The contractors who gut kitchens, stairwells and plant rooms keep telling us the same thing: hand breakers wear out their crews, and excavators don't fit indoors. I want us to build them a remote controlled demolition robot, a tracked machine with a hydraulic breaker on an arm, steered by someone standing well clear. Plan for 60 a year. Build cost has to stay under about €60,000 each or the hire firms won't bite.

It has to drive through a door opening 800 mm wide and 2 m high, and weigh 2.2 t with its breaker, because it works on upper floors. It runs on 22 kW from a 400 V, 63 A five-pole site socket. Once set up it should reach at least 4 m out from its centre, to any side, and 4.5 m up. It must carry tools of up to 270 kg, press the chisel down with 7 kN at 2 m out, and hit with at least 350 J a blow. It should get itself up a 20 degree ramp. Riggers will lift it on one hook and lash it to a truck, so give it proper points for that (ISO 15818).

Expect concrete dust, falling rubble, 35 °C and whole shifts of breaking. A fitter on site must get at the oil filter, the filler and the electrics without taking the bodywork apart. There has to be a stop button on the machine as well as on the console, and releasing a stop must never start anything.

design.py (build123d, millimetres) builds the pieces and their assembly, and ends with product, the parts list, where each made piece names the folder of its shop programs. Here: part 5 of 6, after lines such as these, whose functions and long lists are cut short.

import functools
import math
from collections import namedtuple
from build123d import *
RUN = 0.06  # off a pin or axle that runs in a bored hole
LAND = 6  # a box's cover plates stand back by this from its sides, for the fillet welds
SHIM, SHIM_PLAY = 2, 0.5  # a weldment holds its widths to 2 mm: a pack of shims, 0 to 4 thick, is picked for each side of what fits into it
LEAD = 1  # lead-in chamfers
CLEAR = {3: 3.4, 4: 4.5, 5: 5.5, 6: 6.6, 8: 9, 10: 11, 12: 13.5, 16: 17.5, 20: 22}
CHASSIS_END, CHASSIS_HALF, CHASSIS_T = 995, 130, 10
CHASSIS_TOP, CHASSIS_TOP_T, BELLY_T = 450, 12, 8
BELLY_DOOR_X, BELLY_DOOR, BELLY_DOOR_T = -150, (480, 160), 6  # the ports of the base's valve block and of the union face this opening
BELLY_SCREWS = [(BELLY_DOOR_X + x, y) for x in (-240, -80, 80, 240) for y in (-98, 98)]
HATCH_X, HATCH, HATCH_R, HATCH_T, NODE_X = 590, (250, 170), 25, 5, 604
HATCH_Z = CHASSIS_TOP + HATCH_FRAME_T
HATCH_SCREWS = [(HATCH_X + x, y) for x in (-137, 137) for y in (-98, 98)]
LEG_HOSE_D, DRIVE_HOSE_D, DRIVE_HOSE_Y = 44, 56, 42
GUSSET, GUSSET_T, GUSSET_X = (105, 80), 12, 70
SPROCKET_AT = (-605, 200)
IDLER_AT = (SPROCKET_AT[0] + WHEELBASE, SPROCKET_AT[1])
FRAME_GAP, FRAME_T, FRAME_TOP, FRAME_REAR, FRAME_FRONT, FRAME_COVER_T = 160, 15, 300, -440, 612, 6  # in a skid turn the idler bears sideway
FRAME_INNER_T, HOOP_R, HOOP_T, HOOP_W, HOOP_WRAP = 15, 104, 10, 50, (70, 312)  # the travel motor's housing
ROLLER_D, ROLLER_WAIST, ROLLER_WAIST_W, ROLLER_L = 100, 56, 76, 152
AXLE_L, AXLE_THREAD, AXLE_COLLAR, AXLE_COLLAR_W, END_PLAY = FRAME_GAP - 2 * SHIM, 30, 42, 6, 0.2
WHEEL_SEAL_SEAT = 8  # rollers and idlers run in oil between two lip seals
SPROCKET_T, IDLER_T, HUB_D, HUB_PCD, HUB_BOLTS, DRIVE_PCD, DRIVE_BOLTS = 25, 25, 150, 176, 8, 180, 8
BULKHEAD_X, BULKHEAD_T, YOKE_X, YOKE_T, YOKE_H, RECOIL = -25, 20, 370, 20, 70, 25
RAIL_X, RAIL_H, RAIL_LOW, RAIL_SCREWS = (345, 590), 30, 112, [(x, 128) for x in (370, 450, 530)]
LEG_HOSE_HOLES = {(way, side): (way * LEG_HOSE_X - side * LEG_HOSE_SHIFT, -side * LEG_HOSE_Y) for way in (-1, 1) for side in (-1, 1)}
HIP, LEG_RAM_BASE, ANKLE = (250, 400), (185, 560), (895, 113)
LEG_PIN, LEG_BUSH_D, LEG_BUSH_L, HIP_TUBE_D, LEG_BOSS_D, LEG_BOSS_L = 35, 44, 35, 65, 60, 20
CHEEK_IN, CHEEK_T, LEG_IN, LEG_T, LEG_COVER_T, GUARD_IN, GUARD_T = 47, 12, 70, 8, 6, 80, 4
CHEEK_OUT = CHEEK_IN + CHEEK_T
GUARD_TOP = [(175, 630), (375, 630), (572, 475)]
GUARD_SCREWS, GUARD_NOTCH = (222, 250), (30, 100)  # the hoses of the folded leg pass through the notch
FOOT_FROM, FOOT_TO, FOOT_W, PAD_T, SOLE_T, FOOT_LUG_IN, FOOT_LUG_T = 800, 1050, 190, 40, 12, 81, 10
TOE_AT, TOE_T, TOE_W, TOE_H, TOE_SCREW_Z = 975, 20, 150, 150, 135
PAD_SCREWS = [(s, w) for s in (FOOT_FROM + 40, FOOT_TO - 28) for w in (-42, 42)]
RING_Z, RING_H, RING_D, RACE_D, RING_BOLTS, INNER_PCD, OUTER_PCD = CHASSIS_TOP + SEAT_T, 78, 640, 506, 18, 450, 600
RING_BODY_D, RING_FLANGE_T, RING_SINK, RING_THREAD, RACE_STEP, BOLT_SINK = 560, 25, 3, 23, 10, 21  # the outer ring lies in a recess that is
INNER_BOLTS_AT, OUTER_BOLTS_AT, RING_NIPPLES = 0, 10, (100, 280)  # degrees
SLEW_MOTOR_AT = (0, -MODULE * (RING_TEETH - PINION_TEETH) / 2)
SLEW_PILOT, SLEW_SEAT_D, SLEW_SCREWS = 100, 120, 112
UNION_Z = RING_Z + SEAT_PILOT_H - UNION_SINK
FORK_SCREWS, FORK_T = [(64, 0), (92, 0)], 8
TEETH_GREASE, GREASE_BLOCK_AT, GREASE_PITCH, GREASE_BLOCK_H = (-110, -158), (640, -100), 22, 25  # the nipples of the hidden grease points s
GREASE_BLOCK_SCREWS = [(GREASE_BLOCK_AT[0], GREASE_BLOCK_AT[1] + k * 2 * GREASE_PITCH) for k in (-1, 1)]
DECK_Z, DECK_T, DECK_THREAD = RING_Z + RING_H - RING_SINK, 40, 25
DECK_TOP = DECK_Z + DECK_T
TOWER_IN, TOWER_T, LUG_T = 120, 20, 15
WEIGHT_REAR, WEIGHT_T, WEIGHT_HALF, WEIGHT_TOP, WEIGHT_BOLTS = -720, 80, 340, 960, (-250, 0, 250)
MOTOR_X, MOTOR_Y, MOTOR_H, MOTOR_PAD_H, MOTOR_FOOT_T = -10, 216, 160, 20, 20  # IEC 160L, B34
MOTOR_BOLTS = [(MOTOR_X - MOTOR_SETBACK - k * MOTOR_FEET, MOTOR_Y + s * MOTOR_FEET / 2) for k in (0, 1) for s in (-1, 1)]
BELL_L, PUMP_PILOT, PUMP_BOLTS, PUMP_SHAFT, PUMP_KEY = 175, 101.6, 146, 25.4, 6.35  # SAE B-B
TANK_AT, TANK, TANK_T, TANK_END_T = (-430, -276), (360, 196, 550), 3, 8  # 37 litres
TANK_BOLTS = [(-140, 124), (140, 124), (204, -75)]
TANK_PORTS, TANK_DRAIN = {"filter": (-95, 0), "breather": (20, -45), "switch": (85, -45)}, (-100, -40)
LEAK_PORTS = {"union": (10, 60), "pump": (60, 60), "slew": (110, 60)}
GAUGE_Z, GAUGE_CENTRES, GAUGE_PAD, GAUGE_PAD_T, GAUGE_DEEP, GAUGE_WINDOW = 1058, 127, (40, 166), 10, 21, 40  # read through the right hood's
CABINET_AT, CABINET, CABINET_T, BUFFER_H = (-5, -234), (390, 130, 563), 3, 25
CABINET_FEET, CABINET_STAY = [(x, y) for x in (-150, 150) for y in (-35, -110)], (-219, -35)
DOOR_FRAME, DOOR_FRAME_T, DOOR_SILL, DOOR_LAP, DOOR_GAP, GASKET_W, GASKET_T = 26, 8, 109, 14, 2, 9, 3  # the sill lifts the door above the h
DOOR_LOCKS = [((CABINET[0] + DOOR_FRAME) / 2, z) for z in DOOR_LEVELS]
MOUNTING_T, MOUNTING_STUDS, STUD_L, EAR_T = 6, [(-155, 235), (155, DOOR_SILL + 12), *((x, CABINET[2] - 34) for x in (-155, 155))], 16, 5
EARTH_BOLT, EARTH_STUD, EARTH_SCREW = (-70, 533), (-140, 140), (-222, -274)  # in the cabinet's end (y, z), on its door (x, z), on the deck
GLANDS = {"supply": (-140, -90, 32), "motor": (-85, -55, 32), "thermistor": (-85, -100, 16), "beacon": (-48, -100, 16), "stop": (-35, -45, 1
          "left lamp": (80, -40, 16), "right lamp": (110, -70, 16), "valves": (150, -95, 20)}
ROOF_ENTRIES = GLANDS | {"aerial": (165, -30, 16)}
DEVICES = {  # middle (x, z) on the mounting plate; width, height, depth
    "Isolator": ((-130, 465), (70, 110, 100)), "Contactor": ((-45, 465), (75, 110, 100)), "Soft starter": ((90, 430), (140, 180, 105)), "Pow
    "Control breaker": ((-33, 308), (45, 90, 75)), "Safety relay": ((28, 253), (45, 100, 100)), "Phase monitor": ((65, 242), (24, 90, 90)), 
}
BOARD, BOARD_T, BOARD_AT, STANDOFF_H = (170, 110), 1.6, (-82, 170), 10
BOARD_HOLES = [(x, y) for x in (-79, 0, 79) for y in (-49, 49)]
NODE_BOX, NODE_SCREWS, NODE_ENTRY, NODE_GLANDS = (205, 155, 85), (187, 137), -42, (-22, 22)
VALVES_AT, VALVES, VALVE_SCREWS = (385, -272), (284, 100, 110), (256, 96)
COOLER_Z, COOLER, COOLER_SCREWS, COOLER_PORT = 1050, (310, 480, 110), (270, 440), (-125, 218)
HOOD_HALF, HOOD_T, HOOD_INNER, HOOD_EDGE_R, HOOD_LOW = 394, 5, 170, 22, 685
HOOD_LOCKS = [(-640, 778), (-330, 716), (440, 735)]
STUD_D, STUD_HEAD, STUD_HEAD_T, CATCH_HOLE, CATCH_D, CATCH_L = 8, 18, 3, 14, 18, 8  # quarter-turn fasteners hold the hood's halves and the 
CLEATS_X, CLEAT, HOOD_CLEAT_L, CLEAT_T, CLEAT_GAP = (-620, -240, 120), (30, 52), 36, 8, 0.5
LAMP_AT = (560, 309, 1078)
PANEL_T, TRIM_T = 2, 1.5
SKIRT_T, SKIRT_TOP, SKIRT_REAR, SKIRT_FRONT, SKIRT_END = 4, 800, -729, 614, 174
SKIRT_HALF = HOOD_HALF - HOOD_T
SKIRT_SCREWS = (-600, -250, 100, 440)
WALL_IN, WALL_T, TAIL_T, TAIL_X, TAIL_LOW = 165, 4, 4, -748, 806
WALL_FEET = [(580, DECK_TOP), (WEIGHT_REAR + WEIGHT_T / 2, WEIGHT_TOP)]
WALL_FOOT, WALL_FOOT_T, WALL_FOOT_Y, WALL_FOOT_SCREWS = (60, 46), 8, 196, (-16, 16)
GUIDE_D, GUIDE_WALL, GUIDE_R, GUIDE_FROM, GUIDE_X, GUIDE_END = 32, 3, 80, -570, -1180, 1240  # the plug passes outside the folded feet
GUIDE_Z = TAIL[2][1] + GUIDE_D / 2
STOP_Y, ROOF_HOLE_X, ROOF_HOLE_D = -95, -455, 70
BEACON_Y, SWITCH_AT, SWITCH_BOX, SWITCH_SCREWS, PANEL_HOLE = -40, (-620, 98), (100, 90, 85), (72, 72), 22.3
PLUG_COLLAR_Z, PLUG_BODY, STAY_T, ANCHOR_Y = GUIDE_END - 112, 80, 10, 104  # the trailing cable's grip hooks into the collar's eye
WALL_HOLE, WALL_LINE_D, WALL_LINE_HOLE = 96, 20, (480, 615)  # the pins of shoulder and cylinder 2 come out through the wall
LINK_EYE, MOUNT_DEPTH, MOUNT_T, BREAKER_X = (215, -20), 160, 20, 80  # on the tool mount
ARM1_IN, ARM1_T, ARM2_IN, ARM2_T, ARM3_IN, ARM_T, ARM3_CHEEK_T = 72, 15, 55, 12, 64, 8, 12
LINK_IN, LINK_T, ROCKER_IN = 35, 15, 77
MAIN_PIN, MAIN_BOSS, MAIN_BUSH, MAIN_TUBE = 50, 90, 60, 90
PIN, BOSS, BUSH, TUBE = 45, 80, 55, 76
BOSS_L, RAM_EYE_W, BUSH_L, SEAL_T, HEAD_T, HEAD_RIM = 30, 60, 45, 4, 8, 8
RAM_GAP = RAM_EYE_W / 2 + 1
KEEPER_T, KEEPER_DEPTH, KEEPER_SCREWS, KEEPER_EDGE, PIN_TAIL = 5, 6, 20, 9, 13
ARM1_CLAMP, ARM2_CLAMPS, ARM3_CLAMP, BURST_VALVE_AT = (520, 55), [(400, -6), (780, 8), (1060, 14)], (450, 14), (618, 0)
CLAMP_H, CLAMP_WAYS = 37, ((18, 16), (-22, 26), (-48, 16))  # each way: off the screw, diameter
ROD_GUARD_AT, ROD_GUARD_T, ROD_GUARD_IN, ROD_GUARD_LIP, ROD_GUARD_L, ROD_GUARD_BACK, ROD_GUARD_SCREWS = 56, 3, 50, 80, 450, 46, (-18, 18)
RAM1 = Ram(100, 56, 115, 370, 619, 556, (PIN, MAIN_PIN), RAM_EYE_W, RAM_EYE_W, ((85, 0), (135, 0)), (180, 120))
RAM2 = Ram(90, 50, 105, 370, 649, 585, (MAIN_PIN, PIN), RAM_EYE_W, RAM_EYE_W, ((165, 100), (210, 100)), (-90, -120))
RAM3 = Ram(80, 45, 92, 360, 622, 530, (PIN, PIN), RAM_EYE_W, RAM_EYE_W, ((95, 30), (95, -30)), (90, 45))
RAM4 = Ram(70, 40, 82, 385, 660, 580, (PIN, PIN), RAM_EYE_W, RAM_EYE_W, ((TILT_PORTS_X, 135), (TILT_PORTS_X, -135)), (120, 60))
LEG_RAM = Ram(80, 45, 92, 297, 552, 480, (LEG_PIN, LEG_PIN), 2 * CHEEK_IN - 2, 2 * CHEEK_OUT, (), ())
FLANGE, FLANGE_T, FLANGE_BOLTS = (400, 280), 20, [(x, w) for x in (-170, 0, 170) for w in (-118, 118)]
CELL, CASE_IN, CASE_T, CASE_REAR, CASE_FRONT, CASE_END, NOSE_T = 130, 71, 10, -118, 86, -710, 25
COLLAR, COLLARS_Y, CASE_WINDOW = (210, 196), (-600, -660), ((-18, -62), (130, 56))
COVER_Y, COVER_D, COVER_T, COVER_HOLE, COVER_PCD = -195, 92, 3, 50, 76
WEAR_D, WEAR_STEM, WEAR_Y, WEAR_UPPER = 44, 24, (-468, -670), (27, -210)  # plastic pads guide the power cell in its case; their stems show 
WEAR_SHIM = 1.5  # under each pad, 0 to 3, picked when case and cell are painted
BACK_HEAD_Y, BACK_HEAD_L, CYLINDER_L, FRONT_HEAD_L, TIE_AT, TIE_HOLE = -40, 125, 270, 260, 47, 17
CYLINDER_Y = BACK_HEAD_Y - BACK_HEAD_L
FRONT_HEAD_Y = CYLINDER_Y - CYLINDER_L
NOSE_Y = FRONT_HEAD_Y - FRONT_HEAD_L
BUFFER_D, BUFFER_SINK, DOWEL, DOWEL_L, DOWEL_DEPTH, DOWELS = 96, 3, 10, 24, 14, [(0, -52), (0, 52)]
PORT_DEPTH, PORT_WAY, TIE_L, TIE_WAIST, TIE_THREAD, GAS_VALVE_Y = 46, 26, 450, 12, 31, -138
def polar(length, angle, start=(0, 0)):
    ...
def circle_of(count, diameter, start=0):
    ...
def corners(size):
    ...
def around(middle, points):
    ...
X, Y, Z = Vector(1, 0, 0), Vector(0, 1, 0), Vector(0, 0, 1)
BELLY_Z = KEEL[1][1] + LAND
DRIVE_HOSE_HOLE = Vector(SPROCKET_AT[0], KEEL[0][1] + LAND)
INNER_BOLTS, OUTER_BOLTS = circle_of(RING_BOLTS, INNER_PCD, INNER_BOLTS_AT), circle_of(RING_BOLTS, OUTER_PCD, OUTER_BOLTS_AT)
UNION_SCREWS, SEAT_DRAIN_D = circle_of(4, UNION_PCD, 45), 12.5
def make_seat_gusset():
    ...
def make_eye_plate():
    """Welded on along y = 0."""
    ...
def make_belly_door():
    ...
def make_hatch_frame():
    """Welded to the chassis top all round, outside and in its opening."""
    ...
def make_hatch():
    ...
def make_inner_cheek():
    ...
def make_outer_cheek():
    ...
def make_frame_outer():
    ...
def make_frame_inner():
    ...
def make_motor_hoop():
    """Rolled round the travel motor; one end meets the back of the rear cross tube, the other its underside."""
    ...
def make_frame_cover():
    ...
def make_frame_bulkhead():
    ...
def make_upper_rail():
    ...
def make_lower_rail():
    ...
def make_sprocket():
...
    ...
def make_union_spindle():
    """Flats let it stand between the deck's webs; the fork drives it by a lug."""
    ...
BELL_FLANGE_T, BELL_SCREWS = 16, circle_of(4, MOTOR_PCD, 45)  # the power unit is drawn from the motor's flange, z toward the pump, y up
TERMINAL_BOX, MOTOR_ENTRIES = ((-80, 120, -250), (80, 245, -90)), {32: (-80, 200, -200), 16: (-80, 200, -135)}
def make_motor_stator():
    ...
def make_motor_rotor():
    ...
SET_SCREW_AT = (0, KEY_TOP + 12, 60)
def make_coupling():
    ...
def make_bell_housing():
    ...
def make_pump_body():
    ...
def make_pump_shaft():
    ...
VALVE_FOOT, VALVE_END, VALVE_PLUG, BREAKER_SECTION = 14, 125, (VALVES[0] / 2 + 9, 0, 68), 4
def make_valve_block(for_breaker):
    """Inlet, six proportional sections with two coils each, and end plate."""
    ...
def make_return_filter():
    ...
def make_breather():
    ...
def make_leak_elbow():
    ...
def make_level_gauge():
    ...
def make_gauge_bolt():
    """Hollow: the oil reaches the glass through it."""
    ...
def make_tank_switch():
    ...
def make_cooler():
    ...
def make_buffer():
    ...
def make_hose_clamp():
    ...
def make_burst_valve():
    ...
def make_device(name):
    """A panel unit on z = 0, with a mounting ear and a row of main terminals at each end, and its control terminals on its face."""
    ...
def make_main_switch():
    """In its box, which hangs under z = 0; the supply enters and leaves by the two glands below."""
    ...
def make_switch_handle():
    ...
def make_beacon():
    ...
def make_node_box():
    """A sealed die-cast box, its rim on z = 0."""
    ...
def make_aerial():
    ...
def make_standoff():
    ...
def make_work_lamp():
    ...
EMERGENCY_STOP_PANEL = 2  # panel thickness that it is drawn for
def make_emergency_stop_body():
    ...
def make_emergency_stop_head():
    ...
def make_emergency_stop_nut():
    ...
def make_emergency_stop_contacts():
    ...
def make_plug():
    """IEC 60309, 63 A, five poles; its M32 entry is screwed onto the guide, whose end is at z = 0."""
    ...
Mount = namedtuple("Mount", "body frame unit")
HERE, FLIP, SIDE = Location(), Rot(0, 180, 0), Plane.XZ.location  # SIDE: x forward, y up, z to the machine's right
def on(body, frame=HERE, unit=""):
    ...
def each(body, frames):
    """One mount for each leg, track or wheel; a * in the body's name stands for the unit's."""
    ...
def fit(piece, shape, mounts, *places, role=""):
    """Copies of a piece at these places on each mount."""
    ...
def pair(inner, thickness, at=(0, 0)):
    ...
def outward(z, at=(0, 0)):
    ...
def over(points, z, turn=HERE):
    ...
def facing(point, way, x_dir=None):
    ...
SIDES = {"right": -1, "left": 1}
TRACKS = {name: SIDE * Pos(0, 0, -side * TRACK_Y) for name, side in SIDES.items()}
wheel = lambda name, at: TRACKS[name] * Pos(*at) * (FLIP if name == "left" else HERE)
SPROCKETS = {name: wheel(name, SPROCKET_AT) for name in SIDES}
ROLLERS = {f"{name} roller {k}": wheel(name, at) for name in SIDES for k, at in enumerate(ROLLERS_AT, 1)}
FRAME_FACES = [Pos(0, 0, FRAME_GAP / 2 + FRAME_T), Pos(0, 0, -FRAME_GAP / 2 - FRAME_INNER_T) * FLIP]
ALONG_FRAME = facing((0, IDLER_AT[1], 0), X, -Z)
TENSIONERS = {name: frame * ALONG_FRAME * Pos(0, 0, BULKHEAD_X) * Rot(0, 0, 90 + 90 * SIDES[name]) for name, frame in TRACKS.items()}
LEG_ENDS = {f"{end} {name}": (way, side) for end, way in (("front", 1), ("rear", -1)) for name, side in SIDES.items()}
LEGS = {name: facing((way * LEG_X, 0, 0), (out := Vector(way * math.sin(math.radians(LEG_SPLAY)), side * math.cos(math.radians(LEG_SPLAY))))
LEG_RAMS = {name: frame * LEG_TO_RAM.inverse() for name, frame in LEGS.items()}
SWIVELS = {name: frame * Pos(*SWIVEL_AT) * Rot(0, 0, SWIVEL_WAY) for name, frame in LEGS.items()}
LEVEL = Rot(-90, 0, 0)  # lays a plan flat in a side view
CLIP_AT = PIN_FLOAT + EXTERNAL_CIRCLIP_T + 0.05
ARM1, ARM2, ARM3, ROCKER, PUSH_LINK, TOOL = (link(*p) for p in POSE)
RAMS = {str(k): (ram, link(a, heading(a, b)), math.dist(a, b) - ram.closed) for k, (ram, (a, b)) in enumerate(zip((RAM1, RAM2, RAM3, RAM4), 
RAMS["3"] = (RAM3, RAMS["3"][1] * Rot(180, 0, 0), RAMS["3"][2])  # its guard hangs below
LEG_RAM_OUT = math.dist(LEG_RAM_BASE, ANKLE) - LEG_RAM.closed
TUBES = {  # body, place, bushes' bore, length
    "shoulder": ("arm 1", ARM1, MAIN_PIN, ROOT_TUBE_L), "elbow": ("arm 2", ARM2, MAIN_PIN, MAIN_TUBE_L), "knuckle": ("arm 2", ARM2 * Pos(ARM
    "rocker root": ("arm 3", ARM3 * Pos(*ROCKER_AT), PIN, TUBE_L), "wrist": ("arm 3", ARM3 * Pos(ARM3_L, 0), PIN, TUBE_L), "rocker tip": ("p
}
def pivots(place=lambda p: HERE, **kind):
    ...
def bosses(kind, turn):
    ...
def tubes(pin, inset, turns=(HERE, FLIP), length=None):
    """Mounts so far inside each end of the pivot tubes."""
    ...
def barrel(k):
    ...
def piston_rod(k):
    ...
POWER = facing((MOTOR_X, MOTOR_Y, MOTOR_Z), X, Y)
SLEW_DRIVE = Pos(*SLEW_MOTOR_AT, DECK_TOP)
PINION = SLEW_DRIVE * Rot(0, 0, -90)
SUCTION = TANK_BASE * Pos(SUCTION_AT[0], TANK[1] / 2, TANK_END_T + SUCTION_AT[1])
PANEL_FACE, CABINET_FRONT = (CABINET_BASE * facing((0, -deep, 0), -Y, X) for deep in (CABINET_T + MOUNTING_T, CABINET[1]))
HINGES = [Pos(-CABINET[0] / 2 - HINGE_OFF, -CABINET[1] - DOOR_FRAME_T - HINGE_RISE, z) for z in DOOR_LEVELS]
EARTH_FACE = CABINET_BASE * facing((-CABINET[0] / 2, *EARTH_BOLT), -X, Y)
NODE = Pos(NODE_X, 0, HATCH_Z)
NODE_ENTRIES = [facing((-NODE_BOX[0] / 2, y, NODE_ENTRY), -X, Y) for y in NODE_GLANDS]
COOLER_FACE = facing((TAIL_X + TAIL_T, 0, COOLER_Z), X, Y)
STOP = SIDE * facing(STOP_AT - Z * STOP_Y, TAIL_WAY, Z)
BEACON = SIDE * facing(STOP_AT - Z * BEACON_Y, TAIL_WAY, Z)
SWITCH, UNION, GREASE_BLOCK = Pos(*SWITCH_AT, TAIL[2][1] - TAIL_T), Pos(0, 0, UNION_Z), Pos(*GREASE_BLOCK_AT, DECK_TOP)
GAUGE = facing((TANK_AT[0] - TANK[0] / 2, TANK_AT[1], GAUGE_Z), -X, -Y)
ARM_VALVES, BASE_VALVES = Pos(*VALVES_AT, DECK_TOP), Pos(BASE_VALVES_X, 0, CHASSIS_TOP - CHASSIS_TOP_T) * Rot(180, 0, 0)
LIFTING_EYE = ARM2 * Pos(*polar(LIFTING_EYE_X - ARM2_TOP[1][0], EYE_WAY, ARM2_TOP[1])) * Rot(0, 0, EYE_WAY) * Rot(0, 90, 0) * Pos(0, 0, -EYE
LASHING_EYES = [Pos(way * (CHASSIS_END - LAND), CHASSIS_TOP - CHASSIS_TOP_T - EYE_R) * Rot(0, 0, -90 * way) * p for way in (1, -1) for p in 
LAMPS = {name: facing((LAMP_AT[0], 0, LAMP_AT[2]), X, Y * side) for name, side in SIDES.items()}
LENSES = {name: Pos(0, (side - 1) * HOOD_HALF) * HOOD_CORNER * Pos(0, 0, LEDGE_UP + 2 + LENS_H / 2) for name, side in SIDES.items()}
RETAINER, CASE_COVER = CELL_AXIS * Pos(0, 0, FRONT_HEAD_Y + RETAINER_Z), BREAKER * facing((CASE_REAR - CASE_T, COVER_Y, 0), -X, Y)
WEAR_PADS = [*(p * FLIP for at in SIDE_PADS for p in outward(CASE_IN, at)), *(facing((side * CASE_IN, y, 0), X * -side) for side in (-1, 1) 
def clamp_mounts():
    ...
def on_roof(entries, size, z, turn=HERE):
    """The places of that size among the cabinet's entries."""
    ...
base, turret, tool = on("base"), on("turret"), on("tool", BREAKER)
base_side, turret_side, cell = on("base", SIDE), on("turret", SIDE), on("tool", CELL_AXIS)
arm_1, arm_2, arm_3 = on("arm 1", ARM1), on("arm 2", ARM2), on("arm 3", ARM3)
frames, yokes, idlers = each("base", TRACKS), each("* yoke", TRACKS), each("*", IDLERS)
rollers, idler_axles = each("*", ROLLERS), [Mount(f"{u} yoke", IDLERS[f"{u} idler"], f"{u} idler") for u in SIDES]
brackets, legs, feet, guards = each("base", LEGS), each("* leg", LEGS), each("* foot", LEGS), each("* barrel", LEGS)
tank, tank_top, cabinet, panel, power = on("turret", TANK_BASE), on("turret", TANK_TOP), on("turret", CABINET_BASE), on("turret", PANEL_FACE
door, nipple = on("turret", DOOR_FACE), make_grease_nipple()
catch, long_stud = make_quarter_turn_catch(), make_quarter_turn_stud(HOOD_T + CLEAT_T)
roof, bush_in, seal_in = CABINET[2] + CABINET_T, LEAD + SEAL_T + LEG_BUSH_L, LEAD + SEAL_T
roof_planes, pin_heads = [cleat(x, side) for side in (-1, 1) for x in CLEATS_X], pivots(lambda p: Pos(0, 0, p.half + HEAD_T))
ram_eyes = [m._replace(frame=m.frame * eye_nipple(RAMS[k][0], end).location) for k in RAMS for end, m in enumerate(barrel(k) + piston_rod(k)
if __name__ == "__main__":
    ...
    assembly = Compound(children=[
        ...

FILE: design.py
        *fit("Seat gusset", make_seat_gusset(), base, *(facing((x, side * CHASSIS_HALF, CHASSIS_TOP), X * side, Y * side) * Pos(0, 0, -GUSSET_T / 2) for x in (-GUSSET_X, GUSSET_X) for side in (-1, 1))),  # Seat gusset
        *fit("Eye plate", make_eye_plate(), base_side, *LASHING_EYES, role="lashing eye"),  # Eye plate
        *fit("Inner cheek", make_inner_cheek(), [Mount("base", f * pair(CHEEK_IN, CHEEK_T)[math.prod(LEG_ENDS[n]) > 0], n) for n, f in LEGS.items()]),  # Inner cheek
        *fit("Outer cheek", make_outer_cheek(), [Mount("base", f * pair(CHEEK_IN, CHEEK_T)[math.prod(LEG_ENDS[n]) < 0], n) for n, f in LEGS.items()]),  # Outer cheek
        *fit("Hip tube", make_hip_tube(), brackets, Pos(*HIP, -CHEEK_OUT)),  # Hip tube
        *fit("Leg bush", make_leg_bush(), brackets, *outward(CHEEK_OUT - bush_in, HIP)),  # Leg bush
        *fit("Leg dust seal", make_seal(LEG_PIN, LEG_BUSH_D, SEAL_T), brackets, *outward(CHEEK_OUT - seal_in, HIP)),  # Leg dust seal
        *fit("Leg hose grommet", make_grommet(LEG_HOSE_D, CHASSIS_TOP_T), base, *over(LEG_HOSE_HOLES.values(), CHASSIS_TOP - CHASSIS_TOP_T)),  # Leg hose grommet
        *fit("Drive hose grommet", make_grommet(DRIVE_HOSE_D, BELLY_T), base_side, *(facing(DRIVE_HOSE_HOLE + Z * side * DRIVE_HOSE_Y, Y) for side in (-1, 1))),  # Drive hose grommet
        *fit("Belly door", make_belly_door(), base, Pos(0, 0, BELLY_Z - BELLY_DOOR_T)),  # Belly door
        *fit("Bolt M8x16", make_bolt(8, 16), base, *over(BELLY_SCREWS, BELLY_Z - BELLY_DOOR_T, FLIP), role="belly screw"),  # Bolt M8x16
        *fit("Base valve block", make_valve_block(False), base, BASE_VALVES),  # Base valve block
        *fit("Screw M10x25", make_cap_screw(10, 25), on("base", BASE_VALVES), *over(corners(VALVE_SCREWS), VALVE_FOOT), role="base valve screw"),  # Screw M10x25
        *fit("Hatch frame", make_hatch_frame(), base, Pos(0, 0, CHASSIS_TOP)),  # Hatch frame
        *fit("Hatch", make_hatch(), base, Pos(0, 0, HATCH_Z)),  # Hatch
        *fit("Bolt M8x16", make_bolt(8, 16), base, *over(HATCH_SCREWS, HATCH_Z + HATCH_T), role="hatch screw"),  # Bolt M8x16
        *fit("Node box", make_node_box(), base, NODE),  # Node box
        *fit("Gland M20", make_gland(20), on("base", NODE), *NODE_ENTRIES, role="node gland"),  # Gland M20
        *fit("Gland nut M20", make_gland_nut(20), on("base", NODE), *(p * Pos(0, 0, -3) * FLIP for p in NODE_ENTRIES), role="node gland nut"),  # Gland nut M20
        *fit("Screw M5x12", make_cap_screw(5, 12), on("base", NODE), *over(corners(NODE_SCREWS), HATCH_T), role="node screw"),  # Screw M5x12
        *fit("Valve board", make_valve_board(), on("base", NODE, "node"), Pos(0, 0, 10 - NODE_BOX[2])),  # Valve board
        *fit("Screw M3x6", make_cap_screw(3, 6), on("base", NODE, "node"), *over(BOARD_HOLES, 10 - NODE_BOX[2] + BOARD_T), role="board screw"),  # Screw M3x6
        # track units
        *fit("Frame outer", make_frame_outer(), [Mount("base", f * pair(FRAME_GAP / 2, FRAME_T)[n == "left"], n) for n, f in TRACKS.items()]),  # Frame outer
        *fit("Frame inner", make_frame_inner(), [Mount("base", f * pair(FRAME_GAP / 2, FRAME_INNER_T)[n == "right"], n) for n, f in TRACKS.items()]),  # Frame inner
        *fit("Frame cover", make_frame_cover(), frames),  # Frame cover
        *fit("Frame bulkhead", make_frame_bulkhead(), frames, ALONG_FRAME * Pos(0, 0, BULKHEAD_X - BULKHEAD_T)),  # Frame bulkhead
        *fit("Motor hoop", make_motor_hoop(), [Mount("base", f * Pos(0, 0, SIDES[n] * (FRAME_GAP / 2 + FRAME_INNER_T + HOOP_W / 2)), n) for n, f in TRACKS.items()]),  # Motor hoop
        *fit("Upper rail", make_upper_rail(), frames, *pair(FRAME_GAP / 2 - YOKE_T, YOKE_T)),  # Upper rail
        *fit("Lower rail", make_lower_rail(), frames, *pair(FRAME_GAP / 2 - YOKE_T, YOKE_T)),  # Lower rail
        *fit("Bolt M12x30", make_bolt(12, 30), [Mount("base", wheel(u, at), u) for u in SIDES for at in RAIL_SCREWS], *FRAME_FACES, role="rail screw"),  # Bolt M12x30
        *fit("Tensioner", make_tensioner(), each("base", TENSIONERS)),  # Tensioner
        *fit("Tensioner rod", make_tensioner_rod(), each("* yoke", TENSIONERS)),  # Tensioner rod
        *fit("Bolt M16x40", make_bolt(16, 40), each("base", TENSIONERS), Pos(0, 0, -BULKHEAD_T) * FLIP, role="tensioner bolt"),  # Bolt M16x40
        *fit("Yoke bridge", make_yoke_bridge(), yokes, ALONG_FRAME * Pos(0, 0, YOKE_X)),  # Yoke bridge
        *fit("Bolt M16x40", make_bolt(16, 40), yokes, ALONG_FRAME * Pos(0, 0, YOKE_X + YOKE_T), role="bridge bolt"),  # Bolt M16x40
        *fit("Yoke arm", make_yoke_arm(), yokes, *pair(YOKE_IN, YOKE_T, IDLER_AT)),  # Yoke arm
        *fit("Screw M10x35", make_cap_screw(10, 35), yokes, *(ALONG_FRAME * p for p in over(YOKE_SCREWS, YOKE_X, FLIP)), role="yoke screw"),  # Screw M10x35
        *fit("Set screw M8x12", make_pin(8, 12), yokes, *(facing((IDLER_AT[0] + (LEG_PIN - RUN) / 2 + 12, IDLER_AT[1], side * (YOKE_IN + YOKE_T / 2)), X) for side in (-1, 1)), role="axle screw"),  # Set screw M8x12
        *fit("Idler wheel", make_idler_wheel(), idlers, Pos(0, 0, -IDLER_T / 2)),  # Idler wheel
        *fit("Idler hub", make_idler_hub(), idlers),  # Idler hub
        *fit("Leg bush", make_leg_bush(), idlers, *outward(collar_face(HUB_L) + END_PLAY)),  # Leg bush
        *fit("Wheel seal", make_shaft_seal_seal(), idlers, *(p * FLIP for p in outward(HUB_L / 2 - WHEEL_SEAL_SEAT + SHAFT_SEAL_W))),  # Wheel seal
        *fit("Idler axle", make_idler_axle(), idler_axles),  # Idler axle
        *fit("Oil plug", make_oil_plug(), idler_axles, Pos(0, 0, AXLE_L / 2)),  # Oil plug
        *fit("Roller", make_roller(), rollers),  # Roller
        *fit("Leg bush", make_leg_bush(), rollers, *outward(collar_face(ROLLER_L) + END_PLAY)),  # Leg bush
        *fit("Wheel seal", make_shaft_seal_seal(), rollers, *(p * FLIP for p in outward(ROLLER_L / 2 - WHEEL_SEAL_SEAT + SHAFT_SEAL_W))),  # Wheel seal
        *fit("Axle", make_axle(), each("base", ROLLERS)),  # Axle
        *fit("Axle shims", make_ring(LEG_PIN, WASHER[16][2], SHIM), each("base", ROLLERS), *outward(AXLE_L / 2)),  # Axle shims
        *fit("Washer M16", make_washer(16), each("base", ROLLERS), *FRAME_FACES, role="axle washer"),  # Washer M16
        *fit("Bolt M16x40", make_bolt(16, 40), each("base", ROLLERS), *(p * Pos(0, 0, WASHER[16][1]) for p in FRAME_FACES), role="axle bolt"),  # Bolt M16x40
        *fit("Travel motor", make_travel_motor(), each("base", SPROCKETS)),  # Travel motor
        *fit("Travel hub", make_travel_hub(), each("* sprocket", SPROCKETS)),  # Travel hub
        *fit("Screw M10x30", make_cap_screw(10, 30), each("base", SPROCKETS), *over(circle_of(DRIVE_BOLTS, DRIVE_PCD, 22.5), DRIVE_Z - FRAME_INNER_T, FLIP), role="drive screw"),  # Screw M10x30
        *fit("Sprocket", make_sprocket(), each("* sprocket", SPROCKETS), Pos(0, 0, -SPROCKET_T / 2)),  # Sprocket
        *fit("Screw M10x40", make_cap_screw(10, 40), each("* sprocket", SPROCKETS), *over(circle_of(HUB_BOLTS, HUB_PCD), SPROCKET_T / 2), role="sprocket screw"),  # Screw M10x40
        *fit("Track", make_track(), frames, Pos(*SPROCKET_AT)),  # Track
        # legs
        *fit("Leg side", make_leg_side(), legs, *pair(LEG_IN, LEG_T)),  # Leg side
        *fit("Leg back", make_leg_back(), legs),  # Leg back
        *fit("Leg belly", make_leg_belly(), legs),  # Leg belly

        *fit("Leg boss", make_leg_boss(), legs, *outward(CHEEK_OUT + 1, HIP), *outward(CHEEK_OUT + 1, ANKLE)),  # Leg boss
        *fit("Leg cylinder barrel", make_barrel(LEG_RAM), each("* barrel", LEG_RAMS)),  # Leg cylinder barrel
        *fit("Leg cylinder rod", make_rod(LEG_RAM), each("* rod", LEG_RAMS), Pos(LEG_RAM_OUT, 0)),  # Leg cylinder rod
        *fit("Leg hose swivel", make_leg_swivel(), each("* swivel", SWIVELS)),  # Leg hose swivel
        *fit("Guard side", make_guard_side(), guards, *pair(GUARD_IN, GUARD_T)),  # Guard side
        *fit("Guard top", make_guard_top(), guards),  # Guard top
        *fit("Button screw M10x20", make_button_screw(10, 20), guards, *(Pos(s, GUARD_TOP[0][1]) * LEVEL for s in GUARD_SCREWS), role="guard screw"),  # Button screw M10x20
        *fit("Hip pin", make_hip_pin(), legs, Pos(*HIP)),  # Hip pin
        *fit("Leg ram pin", make_leg_ram_pin(), brackets, Pos(*LEG_RAM_BASE)),  # Leg ram pin
        *fit("Ankle pin", make_ankle_pin(), legs, Pos(*ANKLE)),  # Ankle pin
        *fit("Circlip", make_external_circlip_ring(), legs, Pos(*HIP, -HIP_HALF - CLIP_AT), role="hip clip"),  # Circlip
        *fit("Circlip", make_external_circlip_ring(), brackets, Pos(*LEG_RAM_BASE, -CHEEK_OUT - CLIP_AT), role="ram clip"),  # Circlip
        *fit("Circlip", make_external_circlip_ring(), legs, Pos(*ANKLE, -ANKLE_HALF - CLIP_AT), role="ankle clip"),  # Circlip
        *fit("Grease nipple", nipple, legs, Pos(*HIP, HIP_HALF + NIPPLE_SEAT), Pos(*ANKLE, ANKLE_HALF + NIPPLE_SEAT), role="leg nipple"),  # Grease nipple
        *fit("Grease nipple", nipple, brackets, Pos(*LEG_RAM_BASE, CHEEK_OUT + NIPPLE_SEAT), role="ram nipple"),  # Grease nipple
        *fit("Sole", make_sole(), feet, LEVEL * Pos(0, 0, PAD_T)),  # Sole
        *fit("Foot lug", make_foot_lug(), feet, *pair(FOOT_LUG_IN, FOOT_LUG_T)),  # Foot lug
        *fit("Heel stop", make_heel_stop(), feet, LEVEL * Pos(0, 0, PAD_T + SOLE_T)),  # Heel stop
        *fit("Toe lug", make_toe_lug(), feet, facing((TOE_AT, PAD_T + SOLE_T, 0), X, -Z)),  # Toe lug
        *fit("Bolt M20x30", make_bolt(20, 30), feet, facing((TOE_AT + TOE_T, TOE_SCREW_Z, 0), X, -Z), role="toe stop"),  # Bolt M20x30
        *fit("Foot pad", make_foot_pad(), feet, LEVEL),  # Foot pad
        *fit("Bolt M10x25", make_bolt(10, 25), feet, *(LEVEL * p for p in over(PAD_SCREWS, PAD_T + SOLE_T)), role="pad screw"),  # Bolt M10x25
        # slew
        *fit("Slewing ring inner", make_ring_inner(), base, Pos(0, 0, RING_Z)),  # Slewing ring inner
        *fit("Slewing ring outer", make_ring_outer(), turret, Pos(0, 0, RING_Z)),  # Slewing ring outer
        *fit("Screw M16x70", make_cap_screw(16, 70), base, *over(INNER_BOLTS, RING_Z + RING_H - RACE_STEP - BOLT_SINK), role="inner ring screw"),  # Screw M16x70
        *fit("Bolt M16x45", make_bolt(16, 45), turret, *over(OUTER_BOLTS, RING_Z + RING_H - RING_FLANGE_T, FLIP), role="outer ring bolt"),  # Bolt M16x45
        *fit("Grease nipple", nipple, turret, *(facing(p + Z * RING_Z, polar(1, a)) for a, p in zip(RING_NIPPLES, RING_NIPPLES_AT)), role="ring nipple"),  # Grease nipple
        *fit("Hole plug", make_hole_plug(), turret, Pos(*DECK_ACCESS, DECK_TOP), role="deck plug"),  # Hole plug
        *fit("Union housing", make_union_housing(), base, UNION),  # Union housing
        *fit("Union spindle", make_union_spindle(), turret, UNION),  # Union spindle
        *fit("Screw M10x35", make_cap_screw(10, 35), base, *over(UNION_SCREWS, UNION_Z + 15), role="union screw"),  # Screw M10x35
        *fit("Spindle seal", make_v_ring(), turret, Pos(0, 0, DECK_Z)),  # Spindle seal
        *fit("Union fork", make_union_fork(), turret, Pos(0, 0, DECK_TOP)),  # Union fork
        *fit("Bolt M10x25", make_bolt(10, 25), turret, *over(FORK_SCREWS, DECK_TOP + FORK_T), role="fork screw"),  # Bolt M10x25
        *fit("Grease block", make_grease_block(), turret, GREASE_BLOCK),  # Grease block
        *fit("Bolt M8x45", make_bolt(8, 45), turret, *over(GREASE_BLOCK_SCREWS, DECK_TOP + GREASE_BLOCK_H), role="grease block screw"),  # Bolt M8x45
        *fit("Grease nipple", nipple, on("turret", GREASE_BLOCK), *over(GREASE_POINTS, GREASE_BLOCK_H), role="block nipple"),  # Grease nipple
        *fit("Slew motor", make_slew_motor(), turret, SLEW_DRIVE),  # Slew motor
        *fit("Slew shaft", make_slew_shaft(), on("pinion", PINION)),  # Slew shaft
        *fit("Pinion", make_pinion(), on("pinion", PINION), Pos(0, 0, SLEW_END)),  # Pinion
        *fit("Pinion washer", make_pinion_washer(), on("pinion", PINION), Pos(0, 0, SLEW_END - 4)),  # Pinion washer
        *fit("Bolt M10x20", make_bolt(10, 20), on("pinion", PINION), Pos(0, 0, SLEW_END - 4) * FLIP, role="pinion screw"),  # Bolt M10x20
        *fit("Screw M12x35", make_cap_screw(12, 35), on("turret", SLEW_DRIVE), *over(corners((SLEW_SCREWS, SLEW_SCREWS)), 18), role="slew motor screw"),  # Screw M12x35
        # turret
        *fit("Deck", make_deck(), turret, Pos(0, 0, DECK_Z)),  # Deck
        *fit("Slew seat", make_slew_seat(), turret, Pos(*SLEW_MOTOR_AT, DECK_Z - LAND)),  # Slew seat
        *fit("Tower", make_tower(), turret_side, *pair(TOWER_IN, TOWER_T)),  # Tower
        *fit("Ram lug", make_ram_lug(), turret_side, *pair(RAM_GAP, LUG_T)),  # Ram lug
        *fit("Counterweight", make_counterweight(), turret, facing((WEIGHT_REAR, 0, DECK_TOP), X, Y)),  # Counterweight
        *fit("Bolt M20x70", make_bolt(20, 70), turret, *over([(WEIGHT_X, y) for y in WEIGHT_BOLTS], DECK_Z, FLIP), role="weight bolt"),  # Bolt M20x70
        *fit("Motor pad", make_motor_pad(), turret, *over(MOTOR_BOLTS, DECK_TOP)),  # Motor pad
        *fit("Motor stator", make_motor_stator(), power),  # Motor stator
        *fit("Motor rotor", make_motor_rotor(), on("pump shaft", POWER)),  # Motor rotor
        *fit("Coupling", make_coupling(), on("pump shaft", POWER)),  # Coupling
        *fit("Set screw M8x12", make_pin(8, 12), on("pump shaft", POWER), facing(SET_SCREW_AT, Y), role="coupling screw"),  # Set screw M8x12
        *fit("Bell housing", make_bell_housing(), power),  # Bell housing
        *fit("Pump body", make_pump_body(), power),  # Pump body
        *fit("Pump shaft", make_pump_shaft(), on("pump shaft", POWER)),  # Pump shaft
        *fit("Screw M12x35", make_cap_screw(12, 35), power, *over(BELL_SCREWS, BELL_FLANGE_T), role="bell screw"),  # Screw M12x35
        *fit("Gland M32", make_gland(32), power, facing(MOTOR_ENTRIES[32], -X, Z), role="motor gland"),  # Gland M32
        *fit("Gland M16", make_gland(16), power, facing(MOTOR_ENTRIES[16], -X, Z), role="motor gland"),  # Gland M16
        *fit("Screw M12x35", make_cap_screw(12, 35), power, *over([(0, k * PUMP_BOLTS / 2) for k in (-1, 1)], BELL_L + 16), role="pump screw"),  # Screw M12x35
        *fit("Bolt M12x60", make_bolt(12, 60), turret, *over(MOTOR_BOLTS, DECK_TOP + MOTOR_PAD_H + MOTOR_FOOT_T), role="motor bolt"),  # Bolt M12x60
        *fit("Tank floor", make_tank_floor(), tank),  # Tank floor
        *fit("Tank wall", make_tank_wall(), tank, Pos(0, 0, TANK_END_T + TANK[2] / 2)),  # Tank wall
        *fit("Tank port wall", make_tank_port_wall(), tank, Pos(0, 0, TANK_END_T + TANK[2] / 2)),  # Tank port wall
        *fit("Tank lid", make_tank_lid(), tank_top, Pos(0, 0, -TANK_END_T)),  # Tank lid
        *fit("Suction elbow", make_suction_elbow(), turret, SUCTION),  # Suction elbow
        *fit("Bolt M10x25", make_bolt(10, 25), tank, *over(TANK_BOLTS, TANK_END_T), role="tank bolt"),  # Bolt M10x25
        *fit("Return filter", make_return_filter(), tank_top, Pos(*TANK_PORTS["filter"])),  # Return filter
        *fit("Bolt M8x16", make_bolt(8, 16), tank_top, *over(FILTER_SCREWS, 8), role="filter screw"),  # Bolt M8x16
        *fit("Breather", make_breather(), tank_top, Pos(*TANK_PORTS["breather"])),  # Breather
        *fit("Tank switch", make_tank_switch(), tank_top, Pos(*TANK_PORTS["switch"])),  # Tank switch
        *fit("Leak oil elbow", make_leak_elbow(), tank_top, *over(LEAK_PORTS.values(), 0)),  # Leak oil elbow
        *fit("Gauge pad", make_gauge_pad(), turret, GAUGE),  # Gauge pad
        *fit("Level gauge", make_level_gauge(), turret, GAUGE * Pos(0, 0, GAUGE_PAD_T)),  # Level gauge
        *fit("Gauge bolt", make_gauge_bolt(), on("turret", GAUGE), *over(GAUGE_BOLTS, GAUGE_PAD_T + GAUGE_DEEP)),  # Gauge bolt
        *fit("Sealing ring", make_ring(20, 16.2, 1.5), tank, Pos(*TANK_DRAIN) * FLIP),  # Sealing ring
        *fit("Drain plug", make_screw_plug(), tank, Pos(*TANK_DRAIN, -1.5) * FLIP),  # Drain plug
        *fit("Arm valve block", make_valve_block(True), turret, ARM_VALVES),  # Arm valve block
        *fit("Screw M10x30", make_cap_screw(10, 30), turret, *over(around(VALVES_AT, corners(VALVE_SCREWS)), DECK_TOP + VALVE_FOOT), role="valve screw"),  # Screw M10x30
        # cabinet
        *fit("Cabinet buffer", make_buffer(), turret, *over(around(CABINET_AT, CABINET_FEET), DECK_TOP)),  # Cabinet buffer
        *fit("Cabinet body", make_cabinet_body(), cabinet),  # Cabinet body
        *fit("Cabinet floor", make_cabinet_floor(), cabinet, Pos(0, 0, -CABINET_T)),  # Cabinet floor
        *fit("Cabinet roof", make_cabinet_roof(), cabinet, Pos(0, 0, CABINET[2])),  # Cabinet roof
        *fit("Bolt M8x12", make_bolt(8, 12), cabinet, *over(CABINET_FEET, 0), role="cabinet bolt"),  # Bolt M8x12
        *fit("Cabinet buffer", make_buffer(), cabinet, Pos(*CABINET_STAY, CABINET[2] - BUFFER_H), role="stay"),  # Cabinet buffer
        *fit("Lock nut M8", make_lock_nut(8), cabinet, Pos(*CABINET_STAY, CABINET[2] - BUFFER_H - TANK_END_T) * FLIP, role="stay nut"),  # Lock nut M8
        *fit("Bolt M8x12", make_bolt(8, 12), cabinet, Pos(*CABINET_STAY, roof), role="stay bolt"),  # Bolt M8x12
        *fit("Bolt M8x20", make_bolt(8, 20), turret, EARTH_FACE, role="earth bolt"),  # Bolt M8x20
        *fit("Lock nut M8", make_lock_nut(8), turret, EARTH_FACE * Pos(0, 0, -CABINET_T) * FLIP, role="earth nut"),  # Lock nut M8
        *fit("Bolt M8x12", make_bolt(8, 12), turret, Pos(*EARTH_SCREW, DECK_TOP), role="earth screw"),  # Bolt M8x12
        *fit("Door frame", make_door_frame(), turret, CABINET_FRONT),  # Door frame
        *fit("Cabinet door", make_cabinet_door(), door),  # Cabinet door
        *fit("Door gasket", make_door_gasket(), door, Pos(0, 0, -GASKET_T)),  # Door gasket
        *fit("Door spacer", make_ring(16, CLEAR[STUD_D], DOOR_GAP), door, *over(DOOR_LOCKS, -DOOR_GAP)),  # Door spacer
        *fit("Hinge pin", make_hinge_pin(), cabinet, *HINGES),  # Hinge pin
        *fit("Hinge socket", make_hinge_socket(), cabinet, *HINGES),  # Hinge socket
        *fit("Quarter-turn catch", catch, on("turret", CABINET_FRONT), *over(DOOR_LOCKS, 0), role="door catch"),  # Quarter-turn catch
        *fit("Long quarter-turn stud", long_stud, door, *over(DOOR_LOCKS, CABINET_T), role="door stud"),  # Long quarter-turn stud
        *fit("Weld stud", make_weld_stud(), door, Pos(*EARTH_STUD) * FLIP, role="earth stud"),  # Weld stud
        *fit("Lock nut M6", make_lock_nut(6), door, Pos(*EARTH_STUD, -4) * FLIP, role="earth stud nut"),  # Lock nut M6
        *fit("Weld stud", make_weld_stud(), panel, *over(MOUNTING_STUDS, -MOUNTING_T), role="plate stud"),  # Weld stud
        *fit("Mounting plate", make_mounting_plate(), panel, Pos(0, 0, -MOUNTING_T)),  # Mounting plate
        *fit("Washer M6", make_washer(6), panel, *over(MOUNTING_STUDS, 0), role="plate washer"),  # Washer M6
        *fit("Lock nut M6", make_lock_nut(6), panel, *over(MOUNTING_STUDS, WASHER[6][1]), role="plate nut"),  # Lock nut M6
        *fit("Isolator", make_device("Isolator"), panel, Pos(*DEVICES["Isolator"][0]), role="device"),  # Isolator
        *fit("Contactor", make_device("Contactor"), panel, Pos(*DEVICES["Contactor"][0]), role="device"),  # Contactor
        *fit("Soft starter", make_device("Soft starter"), panel, Pos(*DEVICES["Soft starter"][0]), role="device"),  # Soft starter
        *fit("Power supply", make_device("Power supply"), panel, Pos(*DEVICES["Power supply"][0]), role="device"),  # Power supply
        *fit("Control breaker", make_device("Control breaker"), panel, Pos(*DEVICES["Control breaker"][0]), role="device"),  # Control breaker
        *fit("Safety relay", make_device("Safety relay"), panel, Pos(*DEVICES["Safety relay"][0]), role="device"),  # Safety relay
        *fit("Phase monitor", make_device("Phase monitor"), panel, Pos(*DEVICES["Phase monitor"][0]), role="device"),  # Phase monitor
        *fit("Radio receiver", make_device("Radio receiver"), panel, Pos(*DEVICES["Radio receiver"][0]), role="device"),  # Radio receiver
        *fit("Screw M5x10", make_cap_screw(5, 10), panel, *over([p for name in DEVICES for p in device_screws(name)], EAR_T), role="device screw"),  # Screw M5x10
        *fit("Standoff", make_standoff(), panel, *over(BOARD_SCREWS, 0)),  # Standoff
        *fit("Valve board", make_valve_board(), on("turret", PANEL_FACE, "cabinet"), Pos(*BOARD_AT, STANDOFF_H)),  # Valve board
        *fit("Screw M3x6", make_cap_screw(3, 6), on("turret", PANEL_FACE, "cabinet"), *over(BOARD_SCREWS, STANDOFF_H + BOARD_T), role="board screw"),  # Screw M3x6
        *fit("Gland M32", make_gland(32), cabinet, *on_roof(GLANDS, 32, roof), role="gland"),  # Gland M32
        *fit("Gland M20", make_gland(20), cabinet, *on_roof(GLANDS, 20, roof), role="gland"),  # Gland M20
        *fit("Gland M16", make_gland(16), cabinet, *on_roof(GLANDS, 16, roof), role="gland"),  # Gland M16
        *fit("Aerial", make_aerial(), cabinet, Pos(*ROOF_ENTRIES["aerial"][:2], roof), role="gland"),  # Aerial
        *fit("Gland nut M32", make_gland_nut(32), cabinet, *on_roof(ROOF_ENTRIES, 32, CABINET[2], FLIP), role="gland nut"),  # Gland nut M32
        *fit("Gland nut M20", make_gland_nut(20), cabinet, *on_roof(ROOF_ENTRIES, 20, CABINET[2], FLIP), role="gland nut"),  # Gland nut M20
        *fit("Gland nut M16", make_gland_nut(16), cabinet, *on_roof(ROOF_ENTRIES, 16, CABINET[2], FLIP), role="gland nut"),  # Gland nut M16
        # hood
        *fit("Slot wall", make_slot_wall(), turret_side, *pair(WALL_IN, WALL_T)),  # Slot wall
        *fit("Top cover", make_top_cover(), turret_side),  # Top cover
        *fit("Wall foot", make_wall_foot(), turret, *(Pos(x, side * WALL_FOOT_Y, z) * Rot(0, 0, 90 - 90 * side) for x, z in WALL_FEET for side in (-1, 1))),  # Wall foot
        *fit("Bolt M10x25", make_bolt(10, 25), turret, *(p for (_, z), screws in zip(WALL_FEET, WALL_SCREWS) for p in over(screws, z + WALL_FOOT_T)), role="wall screw"),  # Bolt M10x25
        *fit("Hood cleat", make_hood_cleat(), turret, *(p * Pos(0, 0, -CLEAT_T) for p in roof_planes)),  # Hood cleat
        *fit("Quarter-turn catch", catch, turret, *(p * Pos(0, 0, -CLEAT_T) for p in roof_planes), role="roof catch"),  # Quarter-turn catch
        *fit("Cleat", make_cleat(), turret_side, *(seat.location * Pos(0, 0, -CLEAT_T) for seat in shield_seats()), role="shield cleat"),  # Cleat
        *fit("Slot shield", make_slot_shield(), turret_side),  # Slot shield
        *fit("Button screw M8x16", make_button_screw(8, 16), turret_side, *(seat.location * Pos(0, 0, TAIL_T) for seat in shield_seats()), role="shield screw"),  # Button screw M8x16
        *fit("Lamp bracket", make_lamp_bracket(), turret, LAMPS["right"] * Rot(180, 0, 0) * Pos(0, 0, -WALL_T), LAMPS["left"]),  # Lamp bracket
        *fit("Cable guide", make_cable_guide(), turret),  # Cable guide
        *fit("Guide bush", make_guide_bush(), turret, facing((GUIDE_FROM, 0, GUIDE_Z), X)),  # Guide bush
        *fit("Roof grommet", make_grommet(ROOF_HOLE_D, TAIL_T), turret_side, facing(ROOF_HOLE, -ROOF_HOLE_WAY)),  # Roof grommet
        *fit("Grease line grommet", make_grommet(WALL_LINE_D, WALL_T), turret_side, Pos(*WALL_LINE_HOLE, WALL_IN)),  # Grease line grommet
        *fit("Supply plug", make_plug(), turret, Pos(GUIDE_X, 0, GUIDE_END)),  # Supply plug
        *fit("Plug stay", make_plug_stay(), turret, facing((GUIDE_X - STAY_T / 2, 0, 0), X, Y)),  # Plug stay
        *fit("Plug collar", make_plug_collar(), turret, Pos(GUIDE_X, 0, PLUG_COLLAR_Z)),  # Plug collar
        *fit("Main switch", make_main_switch(), turret, SWITCH),  # Main switch
        *fit("Main switch handle", make_switch_handle(), on("switch handle", SWITCH)),  # Main switch handle
        *fit("Button screw M5x12", make_button_screw(5, 12), on("turret", SWITCH), *over(corners(SWITCH_SCREWS), TAIL_T), role="switch screw"),  # Button screw M5x12
        *fit("Beacon", make_beacon(), turret, BEACON),  # Beacon
        *fit("Beacon nut", make_ring(29, 22, 6), turret, BEACON * Pos(0, 0, -TAIL_T) * FLIP),  # Beacon nut
        *fit("Work lamp", make_work_lamp(), turret, *(facing((LAMP_AT[0] + WALL_T, side * LAMP_AT[1], LAMP_AT[2]), X, Y) for side in (-1, 1))),  # Work lamp
        *fit("Screw M4x8", make_cap_screw(4, 8), turret, *(facing((LAMP_AT[0] + WALL_T + 4, side * y, LAMP_AT[2] + z), X) for side in (-1, 1) for y, z in LAMP_SCREWS), role="lamp screw"),  # Screw M4x8
        *fit("Oil cooler", make_cooler(), turret, COOLER_FACE),  # Oil cooler
        *fit("Button screw M8x16", make_button_screw(8, 16), on("turret", COOLER_FACE), *over(corners(COOLER_SCREWS), -TAIL_T, FLIP), role="cooler screw"),  # Button screw M8x16
        *fit("Stop button body", make_emergency_stop_body(), turret, STOP),  # Stop button body
        *fit("Stop button head", make_emergency_stop_head(), on("stop button", STOP)),  # Stop button head
        *fit("Stop button nut", make_emergency_stop_nut(), turret, STOP * Pos(0, 0, EMERGENCY_STOP_PANEL - TAIL_T)),  # Stop button nut
        *fit("Stop button contacts", make_emergency_stop_contacts(), turret, STOP),  # Stop button contacts
        *fit("Right skirt", make_right_skirt(), turret),  # Right skirt
        *fit("Left skirt", make_left_skirt(), turret),  # Left skirt
        *fit("Button screw M8x16", make_button_screw(8, 16), turret_side, *(p for x in SKIRT_SCREWS for p in outward(SKIRT_HALF, (x, DECK_Z + DECK_T / 2))), role="skirt screw"),  # Button screw M8x16
        *fit("Quarter-turn catch", catch, turret_side, *(p for at in HOOD_LOCKS for p in outward(SKIRT_HALF - SKIRT_T, at)), role="hem catch"),  # Quarter-turn catch
        *fit("Right hood", make_right_hood(), turret),  # Right hood
        *fit("Left hood", make_left_hood(), turret),  # Left hood
        *fit("Short quarter-turn stud", make_quarter_turn_stud(HOOD_T + SKIRT_T), turret_side, *(p for at in HOOD_LOCKS for p in outward(HOOD_HALF, at)), role="hem stud"),  # Short quarter-turn stud
        *fit("Long quarter-turn stud", long_stud, turret, *(p * Pos(0, 0, HOOD_T + CLEAT_GAP) for p in roof_planes), role="roof stud"),  # Long quarter-turn stud
        *fit("Side panel", make_side_panel(), turret_side, *pair(HOOD_HALF, PANEL_T)),  # Side panel
        *fit("Side trim", make_side_trim(), turret_side, *pair(HOOD_HALF + PANEL_T, TRIM_T)),  # Side trim
        *fit("Right lens", make_right_lens(), on("turret", LENSES["right"], "right"), role="lens"),  # Right lens
        *fit("Left lens", make_left_lens(), on("turret", LENSES["left"], "left"), role="lens"),  # Left lens
        # arm
        *fit("Arm 1 side", make_arm_1_side(), arm_1, *pair(ARM1_IN, ARM1_T)),  # Arm 1 side
        *fit("Arm 1 front", make_arm_1_front(), arm_1),  # Arm 1 front
        *fit("Arm 1 back", make_arm_1_back(), arm_1),  # Arm 1 back
        *fit("Arm 2 side", make_arm_2_side(), arm_2, *pair(ARM2_IN, ARM2_T)),  # Arm 2 side
        *fit("Arm 2 top", make_arm_2_top(), arm_2),  # Arm 2 top
        *fit("Arm 2 bottom", make_arm_2_bottom(), arm_2),  # Arm 2 bottom
        *fit("Eye plate", make_eye_plate(), on("arm 2", LIFTING_EYE), role="lifting eye"),  # Eye plate
        *fit("Arm 3 side", make_arm_3_side(), arm_3, *pair(ARM3_IN, ARM_T)),  # Arm 3 side
        *fit("Arm 3 top", make_arm_3_top(), arm_3),  # Arm 3 top
        *fit("Arm 3 bottom", make_arm_3_bottom(), arm_3),  # Arm 3 bottom
        *fit("Arm 3 cheek", make_arm_3_cheek(), arm_3, *pair(ARM3_IN + ARM_T, ARM3_CHEEK_T)),  # Arm 3 cheek
        *fit("Rocker", make_rocker(), on("rocker", ROCKER), *pair(ROCKER_IN, MOUNT_T)),  # Rocker
        *fit("Link plate", make_link_plate(), on("push link", PUSH_LINK), *pair(LINK_IN, LINK_T)),  # Link plate
        *fit("Mount ear", make_mount_ear(), on("tool", TOOL), *pair(ROCKER_IN, MOUNT_T)),  # Mount ear
        *fit("Mount plate", make_mount_plate(), cell),  # Mount plate
        *fit("Root tube", make_root_tube(), tubes(MAIN_PIN, ROOT_TUBE_L, [HERE], ROOT_TUBE_L), role="tube"),  # Root tube
        *fit("Main tube", make_main_tube(), tubes(MAIN_PIN, MAIN_TUBE_L, [HERE], MAIN_TUBE_L), role="tube"),  # Main tube
        *fit("Pivot tube", make_pivot_tube(), tubes(PIN, TUBE_L, [HERE]), role="tube"),  # Pivot tube
        *fit("Main bush", make_main_bush(), tubes(MAIN_PIN, SEAL_T + LEAD + BUSH_L), role="bush"),  # Main bush
        *fit("Pivot bush", make_pivot_bush(), tubes(PIN, SEAL_T + LEAD + BUSH_L), role="bush"),  # Pivot bush
        *fit("Main dust seal", make_seal(MAIN_PIN, MAIN_BUSH, SEAL_T), tubes(MAIN_PIN, SEAL_T + LEAD), role="dust seal"),  # Main dust seal
        *fit("Pivot dust seal", make_seal(PIN, BUSH, SEAL_T), tubes(PIN, SEAL_T + LEAD), role="dust seal"),  # Pivot dust seal
        *fit("Main shims", make_ring(MAIN_TUBE - 10, MAIN_PIN + 0.2, SHIM), tubes(MAIN_PIN, 0), role="shims"),  # Main shims
        *fit("Pivot shims", make_ring(TUBE - 6, PIN + 0.2, SHIM), tubes(PIN, 0), role="shims"),  # Pivot shims
        *fit("Main boss", make_main_boss(), bosses("Main", HERE), role="boss"),  # Main boss
        *fit("Short boss", make_short_boss(), bosses("Short", HERE), role="boss"),  # Short boss
        *fit("Mid boss", make_mid_boss(), bosses("Mid", HERE), role="boss"),  # Mid boss
        *fit("Long boss", make_long_boss(), bosses("Long", HERE), role="boss"),  # Long boss
        *fit("Ram boss", make_ram_boss(), bosses("Ram", HERE), role="boss"),  # Ram boss

        *fit("Main keeper boss", make_main_keeper_boss(), bosses("Main", FLIP), role="keeper boss"),  # Main keeper boss
        *fit("Short keeper boss", make_short_keeper_boss(), bosses("Short", FLIP), role="keeper boss"),  # Short keeper boss
        *fit("Mid keeper boss", make_mid_keeper_boss(), bosses("Mid", FLIP), role="keeper boss"),  # Mid keeper boss
        *fit("Long keeper boss", make_long_keeper_boss(), bosses("Long", FLIP), role="keeper boss"),  # Long keeper boss
        *fit("Ram keeper boss", make_ram_keeper_boss(), bosses("Ram", FLIP), role="keeper boss"),  # Ram keeper boss
        *fit("Root pin", make_root_pin(), pivots(half=ROOT_HALF), role="pin"),  # Root pin
        *fit("Main pin", make_main_pin(), pivots(half=MAIN_HALF, boss="Main"), role="pin"),  # Main pin
        *fit("Long pin", make_long_pin(), pivots(half=LONG_HALF, boss="Short"), role="pin"),  # Long pin
        *fit("Main ram pin", make_main_ram_pin(), pivots(boss="Ram"), role="pin"),  # Main ram pin
        *fit("Long ram pin", make_long_ram_pin(), pivots(boss="Long"), role="pin"),  # Long ram pin
        *fit("Mid pin", make_mid_pin(), pivots(half=MID_HALF), role="pin"),  # Mid pin
        *fit("Short pin", make_short_pin(), pivots(half=SHORT_HALF), role="pin"),  # Short pin
        *fit("Keeper", make_keeper(), pivots(lambda p: FLIP * Pos(0, p.pin / 2 - KEEPER_DEPTH, p.half))),  # Keeper
        *fit("Bolt M8x16", make_bolt(8, 16), pivots(lambda p: FLIP * Pos(0, keeper_screws(p.pin)[0][1], p.half + KEEPER_T)), Pos(-KEEPER_SCREWS, 0), Pos(KEEPER_SCREWS, 0), role="keeper screw"),  # Bolt M8x16
        *fit("Grease nipple", nipple, [m for m in pin_heads if m.unit in TUBES and m.unit != "shoulder"], role="pin nipple"),  # Grease nipple
        *fit("Grease nipple", nipple, [m for m in ram_eyes if m.body != "barrel 1"], role="eye nipple"),  # Grease nipple
        *fit("Cylinder 1 barrel", make_barrel(RAM1), barrel("1"), role="ram"),  # Cylinder 1 barrel
        *fit("Cylinder 1 rod", make_rod(RAM1), piston_rod("1"), role="ram"),  # Cylinder 1 rod
        *fit("Cylinder 2 barrel", make_barrel(RAM2), barrel("2"), role="ram"),  # Cylinder 2 barrel
        *fit("Cylinder 2 rod", make_rod(RAM2), piston_rod("2"), role="ram"),  # Cylinder 2 rod
        *fit("Cylinder 3 barrel", make_barrel(RAM3), barrel("3"), role="ram"),  # Cylinder 3 barrel
        *fit("Cylinder 3 rod", make_rod(RAM3), piston_rod("3"), role="ram"),  # Cylinder 3 rod
        *fit("Cylinder 4 barrel", make_barrel(RAM4), barrel("4"), role="ram"),  # Cylinder 4 barrel
        *fit("Cylinder 4 rod", make_rod(RAM4), piston_rod("4"), role="ram"),  # Cylinder 4 rod
        *fit("Rod guard", make_rod_guard(), [m._replace(frame=m.frame * Pos(RAMS[k][0].closed - ROD_GUARD_BACK, 0)) for k in "34" for m in piston_rod(k)]),  # Rod guard
        *fit("Button screw M8x16", make_button_screw(8, 16), [m._replace(frame=m.frame * Pos(RAMS[k][0].closed - ROD_GUARD_BACK - 16, ROD_GUARD_AT + ROD_GUARD_T)) for k in "34" for m in piston_rod(k)], *(Pos(0, 0, w) * LEVEL for w in ROD_GUARD_SCREWS), role="rod guard screw"),  # Button screw M8x16
        *fit("Hose clamp", make_hose_clamp(), clamp_mounts()),  # Hose clamp
        *fit("Burst valve", make_burst_valve(), arm_3, *outward(ARM3_IN + ARM_T, BURST_VALVE_AT), role="Hose clamp"),  # Burst valve
        *fit("Bolt M8x45", make_bolt(8, 45), clamp_mounts() + [Mount("arm 3", ARM3 * p, "") for p in outward(ARM3_IN + ARM_T, BURST_VALVE_AT)], Pos(0, 0, CLAMP_H), role="clamp screw"),  # Bolt M8x45
        # breaker
        *fit("Case side", make_case_side(), tool, pair(CASE_IN, CASE_T)[0]),  # Case side
        *fit("Case pin side", make_case_pin_side(), tool, pair(CASE_IN, CASE_T)[1], role="Case side"),  # Case pin side
        *fit("Case back", make_case_back(), tool),  # Case back
        *fit("Case face", make_case_face(), tool),  # Case face
        *fit("Case flange", make_case_flange(), cell, Pos(0, 0, -FLANGE_T)),  # Case flange
        *fit("Case collar", make_case_collar(), cell, *(Pos(0, 0, y - NOSE_T) for y in COLLARS_Y)),  # Case collar
        *fit("Case nose", make_case_nose(), cell, Pos(0, 0, CASE_END - NOSE_T)),  # Case nose
        *fit("Case cover", make_case_cover(), on("tool", CASE_COVER)),  # Case cover
        *fit("Button screw M6x12", make_button_screw(6, 12), on("tool", CASE_COVER), *over(COVER_SCREWS, COVER_T), role="cover screw"),  # Button screw M6x12
        *fit("Hole plug", make_hole_plug(), tool, facing((CASE_FRONT + CASE_T, GAS_VALVE_Y, 0), X), role="case plug"),  # Hole plug
        *fit("Pad shims", make_ring(WEAR_D, WEAR_STEM + 1, WEAR_SHIM), tool, *WEAR_PADS),  # Pad shims
        *fit("Wear pad", make_wear_pad(), tool, *(p * Pos(0, 0, WEAR_SHIM) for p in WEAR_PADS)),  # Wear pad
        *fit("Bolt M16x65", make_bolt(16, 65), cell, *over(FLANGE_BOLTS, -FLANGE_T, FLIP), role="flange bolt"),  # Bolt M16x65
        *fit("Lock nut M16", make_lock_nut(16), cell, *over(FLANGE_BOLTS, MOUNT_T), role="flange nut"),  # Lock nut M16
        *fit("Nose buffer", make_nose_buffer(), cell, Pos(0, 0, CASE_END)),  # Nose buffer
        *fit("Top buffer", make_top_buffer(), cell, Pos(0, 0, BACK_HEAD_Y - BUFFER_SINK)),  # Top buffer
        *fit("Back head", make_back_head(), cell, Pos(0, 0, CYLINDER_Y)),  # Back head
        *fit("Breaker cylinder", make_breaker_cylinder(), cell, Pos(0, 0, FRONT_HEAD_Y)),  # Breaker cylinder
        *fit("Front head", make_front_head(), cell, Pos(0, 0, NOSE_Y)),  # Front head
        *fit("Tie rod", make_tie_rod(), cell, *over(TIES, FRONT_HEAD_Y - TIE_ENDS[0] + TIE_L)),  # Tie rod
        *fit("Dowel", make_dowel(DOWEL, DOWEL_L), cell, *over(DOWELS, FRONT_HEAD_Y - DOWEL_L / 2)),  # Dowel
        *fit("Washer M16", make_washer(16), cell, *over(TIES, BACK_HEAD_Y), role="tie washer"),  # Washer M16
        *fit("Lock nut M16", make_lock_nut(16), cell, *over(TIES, BACK_HEAD_Y + WASHER[16][1]), role="tie nut"),  # Lock nut M16
        *fit("Seal retainer", make_seal_retainer(), on("tool", RETAINER)),  # Seal retainer
